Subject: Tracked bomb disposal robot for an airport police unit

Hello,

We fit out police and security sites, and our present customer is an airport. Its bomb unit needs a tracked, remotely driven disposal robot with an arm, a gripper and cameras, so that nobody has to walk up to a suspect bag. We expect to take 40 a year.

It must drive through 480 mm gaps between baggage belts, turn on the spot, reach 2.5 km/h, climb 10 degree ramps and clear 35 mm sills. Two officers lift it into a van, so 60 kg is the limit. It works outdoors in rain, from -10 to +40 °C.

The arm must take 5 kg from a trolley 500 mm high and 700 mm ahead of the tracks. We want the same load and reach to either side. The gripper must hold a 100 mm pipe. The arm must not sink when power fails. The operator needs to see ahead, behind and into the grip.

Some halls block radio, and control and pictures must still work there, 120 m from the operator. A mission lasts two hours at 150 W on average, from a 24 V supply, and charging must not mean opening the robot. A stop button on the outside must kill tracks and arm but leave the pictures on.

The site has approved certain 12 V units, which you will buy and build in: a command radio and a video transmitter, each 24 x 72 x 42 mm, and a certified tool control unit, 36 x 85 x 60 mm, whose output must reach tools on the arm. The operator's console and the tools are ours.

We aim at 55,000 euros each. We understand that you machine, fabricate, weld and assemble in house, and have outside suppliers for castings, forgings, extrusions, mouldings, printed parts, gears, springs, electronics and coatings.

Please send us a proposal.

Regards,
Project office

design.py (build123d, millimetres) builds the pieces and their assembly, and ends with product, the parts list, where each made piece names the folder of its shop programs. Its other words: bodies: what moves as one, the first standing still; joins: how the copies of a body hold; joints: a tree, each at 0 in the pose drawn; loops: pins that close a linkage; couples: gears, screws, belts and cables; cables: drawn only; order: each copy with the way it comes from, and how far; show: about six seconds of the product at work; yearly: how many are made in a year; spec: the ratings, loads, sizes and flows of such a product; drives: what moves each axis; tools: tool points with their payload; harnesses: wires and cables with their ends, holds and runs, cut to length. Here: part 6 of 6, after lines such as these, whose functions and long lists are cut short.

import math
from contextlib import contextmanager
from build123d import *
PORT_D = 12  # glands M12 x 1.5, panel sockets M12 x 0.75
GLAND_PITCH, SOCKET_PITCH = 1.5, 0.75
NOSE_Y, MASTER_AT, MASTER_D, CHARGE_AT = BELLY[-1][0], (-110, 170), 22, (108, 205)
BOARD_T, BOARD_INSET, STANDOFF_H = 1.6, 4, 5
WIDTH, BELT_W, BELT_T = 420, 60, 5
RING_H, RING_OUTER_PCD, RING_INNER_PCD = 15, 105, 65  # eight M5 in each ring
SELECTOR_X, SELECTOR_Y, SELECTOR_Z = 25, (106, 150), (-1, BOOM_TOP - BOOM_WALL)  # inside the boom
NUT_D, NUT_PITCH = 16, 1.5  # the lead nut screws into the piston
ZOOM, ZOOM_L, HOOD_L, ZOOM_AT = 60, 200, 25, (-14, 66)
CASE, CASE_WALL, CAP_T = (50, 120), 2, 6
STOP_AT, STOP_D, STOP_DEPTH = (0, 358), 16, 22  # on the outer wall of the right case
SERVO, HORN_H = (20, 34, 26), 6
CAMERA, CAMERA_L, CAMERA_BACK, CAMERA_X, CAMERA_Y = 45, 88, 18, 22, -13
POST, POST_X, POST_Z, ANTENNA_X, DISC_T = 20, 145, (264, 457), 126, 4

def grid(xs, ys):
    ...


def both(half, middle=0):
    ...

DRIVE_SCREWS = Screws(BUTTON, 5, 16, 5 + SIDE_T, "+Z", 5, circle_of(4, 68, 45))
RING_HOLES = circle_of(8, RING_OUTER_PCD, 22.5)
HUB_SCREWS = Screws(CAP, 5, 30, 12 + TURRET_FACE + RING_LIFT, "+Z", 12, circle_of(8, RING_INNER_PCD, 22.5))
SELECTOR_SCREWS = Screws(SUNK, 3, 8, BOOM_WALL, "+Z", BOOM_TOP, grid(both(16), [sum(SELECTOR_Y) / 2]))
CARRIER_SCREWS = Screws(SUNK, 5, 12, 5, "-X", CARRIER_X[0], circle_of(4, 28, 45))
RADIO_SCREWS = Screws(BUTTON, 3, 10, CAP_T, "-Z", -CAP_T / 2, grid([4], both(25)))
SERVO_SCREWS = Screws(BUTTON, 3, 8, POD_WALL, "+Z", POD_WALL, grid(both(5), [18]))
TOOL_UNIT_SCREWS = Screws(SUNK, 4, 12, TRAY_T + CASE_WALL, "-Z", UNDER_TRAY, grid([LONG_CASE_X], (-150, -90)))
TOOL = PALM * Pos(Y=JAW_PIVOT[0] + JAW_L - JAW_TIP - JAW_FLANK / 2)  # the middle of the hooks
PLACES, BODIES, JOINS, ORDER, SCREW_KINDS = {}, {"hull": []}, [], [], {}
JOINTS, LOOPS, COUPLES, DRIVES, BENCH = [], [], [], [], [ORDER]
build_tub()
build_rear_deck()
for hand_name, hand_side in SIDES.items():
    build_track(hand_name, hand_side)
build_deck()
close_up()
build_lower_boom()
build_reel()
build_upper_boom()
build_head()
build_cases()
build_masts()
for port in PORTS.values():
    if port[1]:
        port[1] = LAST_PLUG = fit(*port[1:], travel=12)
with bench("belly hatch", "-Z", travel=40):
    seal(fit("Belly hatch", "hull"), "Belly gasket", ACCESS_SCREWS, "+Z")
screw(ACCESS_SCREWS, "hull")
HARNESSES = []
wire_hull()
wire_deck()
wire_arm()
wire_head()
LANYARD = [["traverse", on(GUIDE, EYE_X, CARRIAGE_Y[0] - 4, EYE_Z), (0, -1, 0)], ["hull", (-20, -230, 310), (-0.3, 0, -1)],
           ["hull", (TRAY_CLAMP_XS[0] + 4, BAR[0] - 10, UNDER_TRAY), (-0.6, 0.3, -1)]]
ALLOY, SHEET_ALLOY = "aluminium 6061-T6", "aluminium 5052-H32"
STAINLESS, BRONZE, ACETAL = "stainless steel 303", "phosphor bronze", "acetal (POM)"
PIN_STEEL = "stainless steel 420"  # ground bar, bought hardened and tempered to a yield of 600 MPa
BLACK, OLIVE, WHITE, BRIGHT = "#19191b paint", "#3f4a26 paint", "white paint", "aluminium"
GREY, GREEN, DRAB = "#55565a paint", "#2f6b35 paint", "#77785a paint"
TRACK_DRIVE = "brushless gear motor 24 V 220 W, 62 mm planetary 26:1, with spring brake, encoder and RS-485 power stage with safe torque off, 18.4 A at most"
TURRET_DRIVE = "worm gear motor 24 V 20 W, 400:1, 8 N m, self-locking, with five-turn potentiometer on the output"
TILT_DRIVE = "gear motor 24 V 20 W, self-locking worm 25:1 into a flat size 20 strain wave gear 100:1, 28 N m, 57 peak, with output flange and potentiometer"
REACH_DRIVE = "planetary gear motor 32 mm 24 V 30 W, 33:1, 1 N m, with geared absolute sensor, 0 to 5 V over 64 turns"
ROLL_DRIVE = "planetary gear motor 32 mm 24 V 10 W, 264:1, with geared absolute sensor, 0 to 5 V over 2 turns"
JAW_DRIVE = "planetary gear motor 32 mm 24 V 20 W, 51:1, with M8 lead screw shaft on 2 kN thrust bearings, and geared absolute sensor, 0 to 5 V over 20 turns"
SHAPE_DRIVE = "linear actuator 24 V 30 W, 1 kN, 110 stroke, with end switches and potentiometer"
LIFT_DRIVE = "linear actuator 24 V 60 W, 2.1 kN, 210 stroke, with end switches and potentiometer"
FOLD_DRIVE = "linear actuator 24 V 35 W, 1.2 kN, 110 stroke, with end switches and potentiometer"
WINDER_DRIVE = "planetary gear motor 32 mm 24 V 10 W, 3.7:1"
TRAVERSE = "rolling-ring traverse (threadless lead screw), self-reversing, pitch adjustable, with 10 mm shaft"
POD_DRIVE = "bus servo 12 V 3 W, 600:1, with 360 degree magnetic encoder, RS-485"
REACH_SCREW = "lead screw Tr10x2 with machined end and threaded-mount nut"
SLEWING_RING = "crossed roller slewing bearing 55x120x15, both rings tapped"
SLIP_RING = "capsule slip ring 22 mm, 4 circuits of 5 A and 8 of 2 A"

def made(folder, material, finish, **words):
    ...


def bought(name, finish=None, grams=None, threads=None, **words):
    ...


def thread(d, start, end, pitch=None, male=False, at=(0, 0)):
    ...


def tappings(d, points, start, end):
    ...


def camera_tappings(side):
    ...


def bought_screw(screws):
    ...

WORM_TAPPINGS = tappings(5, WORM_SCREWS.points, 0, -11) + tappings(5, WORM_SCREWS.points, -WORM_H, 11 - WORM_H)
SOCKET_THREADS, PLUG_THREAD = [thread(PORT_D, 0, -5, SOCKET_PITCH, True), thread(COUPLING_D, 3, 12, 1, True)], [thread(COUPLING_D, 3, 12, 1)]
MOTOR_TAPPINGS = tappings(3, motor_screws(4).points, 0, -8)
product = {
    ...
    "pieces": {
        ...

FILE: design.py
        "Shoulder pin": made("shoulder_pin", STAINLESS, "stainless steel"),
        "Lift pin": made("lift_pin", STAINLESS, "stainless steel"),
        "Cross pin": made("cross_pin", PIN_STEEL, "stainless steel"),
        "Elbow pin": made("elbow_pin", PIN_STEEL, "stainless steel"),
        "Tail pin": made("tail_pin", PIN_STEEL, "stainless steel"),
        "Tail sleeve": made("tail_sleeve", ALLOY, BLACK),
        "Tail spacer": made("tail_spacer", ALLOY, BLACK),
        "Elbow ear": made("elbow_ear", ALLOY, BLACK),
        "Junction base": made("junction_base", ALLOY, BLACK),
        "Junction box": made("junction_box", ALLOY, BLACK),
        "Left cradle plate": made("left_cradle_plate", ALLOY, BLACK),
        "Right cradle plate": made("right_cradle_plate", ALLOY, BLACK),
        "Elbow bush": made("elbow_bush", BRONZE, "bronze"),
        "Saddle": made("saddle", ALLOY, GREY),
        "Saddle cap": made("saddle_cap", ALLOY, GREY),
        "Rear saddle": made("rear_saddle", ALLOY, GREY),
        "Rear saddle cap": made("rear_saddle_cap", ALLOY, GREY),
        "Outer tube": made("outer_tube", ALLOY, BLACK),
        "Rear slot cover": made("rear_slot_cover", "PA12", "black plastic"),
        "Front slot cover": made("front_slot_cover", "PA12", "black plastic"),
        "Inner tube": made("inner_tube", ALLOY, BRIGHT),
        "Guide bush": made("guide_bush", ACETAL, "black plastic"),
        "Guide piston": made("guide_piston", ACETAL, "white plastic"),
        "Gear plate": made("gear_plate", ALLOY, BLACK),
        "Gear cover": made("gear_cover", "PA12", BLACK),
        "Reach motor gear": made("reach_motor_gear", "aluminium 7075-T6", BRIGHT),
        "Reach screw gear": made("reach_screw_gear", "brass C360", "brass"),
        "Head block": made("head_block", ALLOY, GREY),
        "Tilt bracket": made("tilt_bracket", ALLOY, BLACK),
        "Lead outrigger": made("lead_outrigger", ALLOY, BLACK),
        "Tool carrier": made("tool_carrier", ALLOY, BLACK),
        "Head box": made("head_box", ALLOY, BLACK),
        "Wrist case": made("wrist_case", ALLOY, BLACK),
        "Wrist cover": made("wrist_cover", ALLOY, BLACK),
        "Wrist pinion": made("wrist_pinion", "brass C360", "brass"),
        "Wrist gear": made("wrist_gear", "aluminium 7075-T6", BRIGHT),
        "Wrist spindle": made("wrist_spindle", ALLOY, BLACK),
        "Palm": made("palm", ALLOY, BLACK),
        "Jaw": made("jaw", ALLOY, BLACK),
        "Flank pad": made("flank_pad", "rubber NBR", "black rubber"),
        "Tip pad": made("tip_pad", "rubber NBR", "black rubber"),
        "Jaw bush": made("jaw_bush", BRONZE, "bronze"),
        "Jaw link": made("jaw_link", "stainless steel 304", "stainless steel"),
        "Jaw nut": made("jaw_nut", BRONZE, "bronze"),
        "Camera case": made("camera_case", ALLOY, BLACK),
        "Camera lid": made("camera_lid", SHEET_ALLOY, BLACK),
        "Camera back": made("camera_back", ALLOY, BLACK),
        "Camera bezel": made("camera_bezel", ALLOY, BLACK),
        "Zoom case": made("zoom_case", ALLOY, BLACK),
        "Zoom back": made("zoom_back", ALLOY, BLACK),
        "Zoom bezel": made("zoom_bezel", ALLOY, BLACK),
        "Camera cap": made("camera_cap", ALLOY, BLACK),
        "Lamp box": made("lamp_box", ALLOY, BLACK),
        "Pod": made("pod", "PA12", "white plastic"),
        "Pod cover": made("pod_cover", "PA12", "white plastic"),
        "Pod foot": made("pod_foot", ALLOY, BLACK),
        "Pod yoke": made("pod_yoke", SHEET_ALLOY, WHITE),
        "Yoke pin": made("yoke_pin", STAINLESS, "stainless steel"),
        "Left case": made("left_case", ALLOY, BLACK),
        "Right case": made("right_case", ALLOY, BLACK),
        "Side cover": made("side_cover", SHEET_ALLOY, BLACK),
        "Long case": made("long_case", ALLOY, BLACK),
        "Case cover": made("case_cover", SHEET_ALLOY, BLACK),
        "Case floor": made("case_floor", ALLOY, BLACK),
        "Case lid": made("case_lid", ALLOY, BLACK),
        "Lid gasket": made("lid_gasket", "foam", "black foam"),
        "Case back": made("case_back", ALLOY, BLACK),
        "Case front": made("case_front", ALLOY, BLACK),
        "Case foot": made("case_foot", ALLOY, BLACK),
        "Crossbar": made("crossbar", ALLOY, BLACK),
        "Right post block": made("right_post_block", ALLOY, BLACK),
        "Left post block": made("left_post_block", ALLOY, BLACK),
        "Antenna post": made("antenna_post", ALLOY, BLACK),
        "Antenna disc": made("antenna_disc", "aluminium 7075-T6", GREY),
        "Mast collar": made("mast_collar", ALLOY, GREEN),
        "Mast tube": made("mast_tube", ALLOY, GREEN),
        "Mast sleeve": made("mast_sleeve", ALLOY, BRIGHT),
        "Radome dish": made("radome_dish", ALLOY, GREEN),
        "Radome": made("radome", "PA12", "white plastic"),
        "Tray clamp": made("tray_clamp", ALLOY, GREY),
        "Tow plate": made("tow_plate", ALLOY, BLACK),
        "Hitch block": made("hitch_block", ALLOY, DRAB),
        "Tray spacer": made("tray_spacer", ALLOY, BRIGHT),
        "Spool tray": made("spool_tray", ALLOY, OLIVE),
        "Spool stub": made("spool_stub", ALLOY, BRIGHT),
        "Spool core": made("spool_core", ACETAL, "black plastic"),
        "Spool gear": made("spool_gear", ACETAL, "black plastic"),
        "Guide gear": made("guide_gear", "brass C360", "brass"),
        "Winder pinion": made("winder_pinion", "brass C360", "brass"),
        "Spool flange": made("spool_flange", ALLOY, BLACK),
        "Spool cap": made("spool_cap", ACETAL, "black plastic"),
        "Spool guard": made("spool_guard", "phenolic laminate", "#a8694b plastic"),
        "Guard post": made("guard_post", ALLOY, BLACK),
        "Guide cheek": made("guide_cheek", ALLOY, BLACK),
        "Guide top": made("guide_top", ALLOY, BLACK),
        "Guide sill": made("guide_sill", SHEET_ALLOY, BLACK),
        "Traverse bush": made("traverse_bush", BRONZE, "bronze"),
        "Funnel column": made("funnel_column", ALLOY, BLACK),
        "Funnel socket": made("funnel_socket", ALLOY, BLACK),
        "Spring stud": made("spring_stud", ALLOY, BLACK),
        "Funnel spring": made("funnel_spring", "stainless steel 304", "stainless steel"),
        "Funnel stalk": made("funnel_stalk", ALLOY, BLACK),
        "Funnel": made("funnel", ACETAL, "#55565a plastic"),
        "Track motor": bought(TRACK_DRIVE, BLACK, 1850, tappings(5, DRIVE_SCREWS.points, 0, -9)),
        "Track motor shaft": bought(TRACK_DRIVE, "steel", 40),
        "Turret motor": bought(TURRET_DRIVE, GREY, 775, WORM_TAPPINGS),
        "Turret motor shaft": bought(TURRET_DRIVE, "steel", 45),
        "Tilt motor": bought(TILT_DRIVE, BLACK, 820, WORM_TAPPINGS),
        "Tilt motor flange": bought(TILT_DRIVE, "steel", 110, tappings(5, CARRIER_SCREWS.points, 4, -6)),
        "Reach gearmotor": bought(REACH_DRIVE, BLACK, 240, MOTOR_TAPPINGS),
        "Reach motor shaft": bought(REACH_DRIVE, "steel", 8),
        "Roll gearmotor": bought(ROLL_DRIVE, BLACK, 240, MOTOR_TAPPINGS),
        "Roll motor shaft": bought(ROLL_DRIVE, "steel", 8),
        "Jaw gearmotor": bought(JAW_DRIVE, BLACK, 220, MOTOR_TAPPINGS),
        "Jaw screw": bought(JAW_DRIVE, "steel", 24, [thread(8, 3, 58, male=True)]),
        "Winder gearmotor": bought(WINDER_DRIVE, BLACK, 170, MOTOR_TAPPINGS),
        "Winder motor shaft": bought(WINDER_DRIVE, "steel", 6),
        "Shape actuator": bought(SHAPE_DRIVE, BLACK, 620),
        "Shape actuator rod": bought(SHAPE_DRIVE, "chrome", 130),
        "Lift actuator": bought(LIFT_DRIVE, BLACK, 1150),
        "Lift actuator rod": bought(LIFT_DRIVE, "chrome", 250),
        "Fold actuator": bought(FOLD_DRIVE, BLACK, 600),
        "Fold actuator rod": bought(FOLD_DRIVE, "chrome", 110),
        "Servo": bought(POD_DRIVE, "black plastic", 32, tappings(3, SERVO_SCREWS.points, 0, -7)),
        "Servo horn": bought(POD_DRIVE, "aluminium", 4, tappings(3, grid(both(5), [0]), HORN_H, 0.2)),
        "Lead screw": bought(REACH_SCREW, "stainless steel", 125, [thread(8, -27, -38, male=True)]),
        "Tube plug": bought("polyethylene end plug for 20 x 3 tube", "black plastic", 2),
        "Lead nut": bought(REACH_SCREW, "bronze", 22, [thread(NUT_D, -16, 4, NUT_PITCH, True)]),
        "Traverse shaft": bought(TRAVERSE, "steel", 70),
        "Traverse": bought(TRAVERSE, "#b4b6b2 plastic", 60),
        "Long eyelet": bought("ceramic trumpet eyelet, bore 3, shank 10 x 34", "white", 15),
        "Short eyelet": bought("ceramic trumpet eyelet, bore 3, shank 10 x 4", "white", 8),
        "Slewing ring outer": bought(SLEWING_RING, "steel", 600, tappings(5, RING_HOLES, 0, RING_H)),
        "Slewing ring inner": bought(SLEWING_RING, "steel", 380, tappings(5, HUB_SCREWS.points, RING_H, 0)),
        "Slip ring": bought(SLIP_RING, "black plastic", 25),
        "Slip ring rotor": bought(SLIP_RING, "aluminium", 10),
        "Rotor sleeve": bought("silicone sleeve 9.7 x 14.3 x 5", "white rubber", 0.5, material="silicone"),
        "Bearing 6000 outer": bought("BEARING 6000"),
        "Bearing 6000 inner": bought("BEARING 6000"),
        "Bearing 6004 outer": bought("BEARING 6004"),
        "Bearing 6004 inner": bought("BEARING 6004"),
        "Bearing 608 outer": bought("BEARING 608"),
        "Bearing 608 inner": bought("BEARING 608"),
        "Bearing 6804 outer": bought("BEARING 6804"),
        "Bearing 6804 inner": bought("BEARING 6804"),
        "Bearing 6805 outer": bought("BEARING 6805"),
        "Bearing 6805 inner": bought("BEARING 6805"),
        "Lip seal": bought("shaft seal DIN 3760 20x30x5 NBR", "black rubber", 4, material="rubber NBR"),
        "Drive key": bought("parallel key DIN 6885 A 5x5x16", "steel", 3),
        "Key pin": bought("half-length grooved pin ISO 8741, 6 x 16", "stainless steel", 3.5),
        "Jaw pin": bought("ISO2338 6x32"),
        "Cheek dowel": bought("ISO2338 6x16"),
        "Link pin": bought("ISO2338 5x20"),
        "Link foot screw": bought("shoulder screw ISO 7379 10x16 M8", "steel", 24, [thread(8, -16, -29, male=True)]),
        "Lock nut M8": bought("ISO7040 M8"),
        "Lock nut M5": bought("ISO7040 M5"),
        "Jack nut": bought("ISO4032 M6"),
        "Hub washer": bought("extra large washer ISO 7094, 6.6 x 22 x 2", "blackened steel", 5),
        "Link washer": bought("large washer ISO 7093, 8.4 x 24 x 2", "stainless steel", 6),
        "Hatch stop": bought("spacer ring 4.5 x 7 x 2", "stainless steel", 0.4),
        "Deck grommet": bought("rubber grommet 22 x 28 x 4", "black rubber", 3, material="rubber"),
        "Winder grommet": bought("rubber grommet 32 x 38 x 4", "black rubber", 4, material="rubber"),
        "Boom grommet": bought("rubber grommet 4 x 7 x 3", "black rubber", 0.3, material="rubber"),
        "Tapping screw": bought("TAPPING 2.9x9.5"),
        "Standoff": bought("hex standoff M3x5, male-female", "brass", 1, [thread(3, 0, -3, male=True), thread(3, STANDOFF_H, 0.8)]),
        "Cable gland": bought("GLAND M12", "#55565a plastic"),
        "Fine gland": bought("GLAND M12", "#55565a plastic"),
        "Wide gland": bought("GLAND M12", "#55565a plastic"),
        "Tie mount": bought("bonded cable tie mount 16 x 16", "black plastic", 0.6),
        "Edge clip": bought("edge clip with cable tie bridge, for 3 mm sheet", "black plastic", 1),
        "Panel socket": bought("screw-locked push-pull panel socket, size 2, 6 contacts of 1.3 mm, IP68", DRAB, 7, SOCKET_THREADS),
        "Arm socket": bought("screw-locked push-pull panel socket, size 2, 12 contacts of 0.9 mm, 5 A each, IP68", DRAB, 7, SOCKET_THREADS),
        "Coax socket": bought("50 ohm flanged bulkhead socket, threaded coupling", DRAB, 12, SOCKET_THREADS),
        "Straight plug": bought("screw-locked push-pull plug, size 2, 12 contacts, straight backshell", DRAB, 16, PLUG_THREAD),
        "Elbow plug": bought("screw-locked push-pull plug, size 2, 6 contacts, elbow backshell", DRAB, 20, PLUG_THREAD),
        "Coax plug": bought("50 ohm elbow plug, threaded coupling", DRAB, 22, PLUG_THREAD),
        "Socket cap": bought("sealing cap for a size 2 socket", DRAB, 6, PLUG_THREAD),
        "Battery": bought("battery pack 24 V 15 Ah lithium-ion, with handle, protection board, 30 A blade fuse, XT90 outlet and XT30 charge-only inlet", "black plastic", 2400),
        "Stop button": bought("emergency stop button 16 mm, latching, 24 V 3 A, IP67", "red plastic", 25, [thread(STOP_D, 0, -14, 1, True)]),
        "Master switch": bought("rotary master switch 22 mm, 24 V 50 A, IP67", "black plastic", 50, [thread(MASTER_D, 0, -14, 1, True)]),
        "Master nut": bought("panel nut M22x1", "brass", 5, [thread(MASTER_D, 0, 3, 1)]),
        "Contactor": bought("sealed DC contactor, double break, 80 A at 48 V DC, coil 24 V 0.15 A, M5 studs", "black plastic", 130),
        "Switch nut": bought("panel nut M16x1", "brass", 2.8, [thread(16, 0, 3, 1)]),
        "Toggle switch": bought("sealed toggle switch, on-off, 28 V 3 A", "nickel", 5, [thread(6, -CASE_WALL, 5, 0.75, True)]),
        "Socket nut": bought("panel nut M12x0.75", "nickel", 1.4, [thread(PORT_D, 0, 2, SOCKET_PITCH)]),
        "Gland nut": bought("gland lock nut M12x1.5", "#55565a plastic", 0.5, [thread(PORT_D, 0, 4, GLAND_PITCH)]),
        "Toggle nut": bought("panel nut M6x0.75", "nickel", 0.7, [thread(6, 0, 2, 0.75)]),
        "Camera module": bought("colour camera module 12 V 2 W with sealed lens, RS-485, switched balanced video output", "black plastic", 70, camera_tappings(CAMERA)),
        "Zoom module": bought("zoom camera block 12 V 4 W with sealed lens and microphone, RS-485, switched balanced video output", "black plastic", 200, camera_tappings(ZOOM)),
        "Jaw camera": bought("sealed ball camera 12 V 1 W, M12 stem, RS-485, switched balanced video output", "black plastic", 18, [thread(PORT_D, 0, -8, GLAND_PITCH, True)]),
        "Lamp": bought("LED lamp 12 V 2 W, M12 stem", "chrome", 15, [thread(PORT_D, 0, -8, SOCKET_PITCH, True)]),
        "Command radio": bought("radio modem 12 V 3 W, RS-485", "aluminium", 110, tappings(3, RADIO_SCREWS.points, 0, 6)),
        "Video transmitter": bought("COFDM video transmitter 12 V 6 W, balanced input", "aluminium", 130, tappings(3, RADIO_SCREWS.points, 0, 6)),
        "Tool control unit": bought("certified tool control unit 12 V 2 W, RS-485, with an isolated, fused output that is dead until armed", "aluminium", 180, tappings(4, [(0, y) for _, y in TOOL_UNIT_SCREWS.points], 0, 8)),
        "Outlet selector": bought("certified five-way selector for the tool control unit, potted, both poles of each way open until it is chosen", "black plastic", 55,
                                  tappings(3, SELECTOR_SCREWS.points, SELECTOR_Z[1], SELECTOR_Z[1] - 7)),
        "Fibre converter": bought("fibre converter module for video and data, 12 V 2 W", "aluminium", 25),
        "Tool outlet": bought("certified tool outlet plate with insulated terminals and leads", BLACK, 12, [thread(4, 2, 8, male=True, at=(-5, -10)), thread(12, 2, 9, 1, True, (2, 8))]),
        "Terminal knob": bought("binding post knob M4", "red plastic", 1, [thread(4, 0, 7)]),
        "Dust cap": bought("dust cap M12x1", DRAB, 3, [thread(12, 0, 8, 1)]),
        "Cap holder": bought("stowage stud for a dust cap, M12x1 on M4", DRAB, 3, [thread(4, 0, -3, male=True), thread(12, 2, 9, 1, True)]),
        "Fibre cable": bought("optical fibre cord 2 mm, 150 m, bend-insensitive ITU-T G.657.B3, least radius 5 mm", "#ff9a2e plastic", 520),
        "Twisted line": bought("twisted twin line, 25 m", "#6b4a3a plastic", 200),
        "Coax elbow": bought("50 ohm bulkhead elbow socket", "nickel", 22, [thread(PORT_D, 0, DISC_T + 9, SOCKET_PITCH, True)]),
        "Whip antenna": bought("UHF whip antenna 50 ohm", "#2c2c2e plastic", 45, [thread(PORT_D, 0, 11, SOCKET_PITCH)]),
        "Video antenna": bought("circularly polarised video antenna element 50 ohm", "copper", 25),
        "Snap hook": bought("swivel snap hook, 23 mm eye", "blackened steel", 50),
        "Hitch clip": bought("spring wire clip (R-clip) DIN 11024, 2 mm", "zinc steel", 2.5, material="spring steel", flexible=True),
        **{name: bought_screw(screws) for name, screws in SCREW_KINDS.items()},
    },
    "bodies": BODIES,
    "joins": JOINS,
    "joints": JOINTS,
    "loops": LOOPS,
    "couples": COUPLES,
    "drives": DRIVES,
    # Laden and at full reach abeam, its centre of mass lies 205 out, over a belt that ends at 210; for work astern the wheel beams swing back.
    # The controller keeps the centre of mass 30 inside the belts: it shortens the reach by the turret's angle and by the inclinometer.
    "tools": [{"on": "Palm-1", "at": TOOL.position, "payload_kg": 5}],
    "order": ORDER,
    "harnesses": HARNESSES,
    "cables": [{"d": 1.5, "finish": "white plastic", "through": LANYARD}],
    "show": [
        {"move": {"left track": 720, "right track": 720, "spool": 630, "left camera pan": 40, "right camera pan": -40, "left camera tilt": -20}, "seconds": 2},
        {"move": {"turret": 25, "shoulder": -35, "elbow": 22, "telescope": 40, "head tilt": -10, "grip": -5}, "seconds": 2},
        {"move": {"wrist roll": 90, "grip": 14}, "seconds": 1},
        {"move": {"turret": -35, "shoulder": 25, "elbow": -10, "telescope": -100, "head tilt": -15, "right camera tilt": 25}, "seconds": 2.5},
        {"move": {"left track": 0, "right track": 0, "spool": 0}, "seconds": 2},
    ],
    "spec": {"size": [WIDTH, None, None], "grams": 46500, "volts": 24, "watts": 150, "run_hours": 2},
}
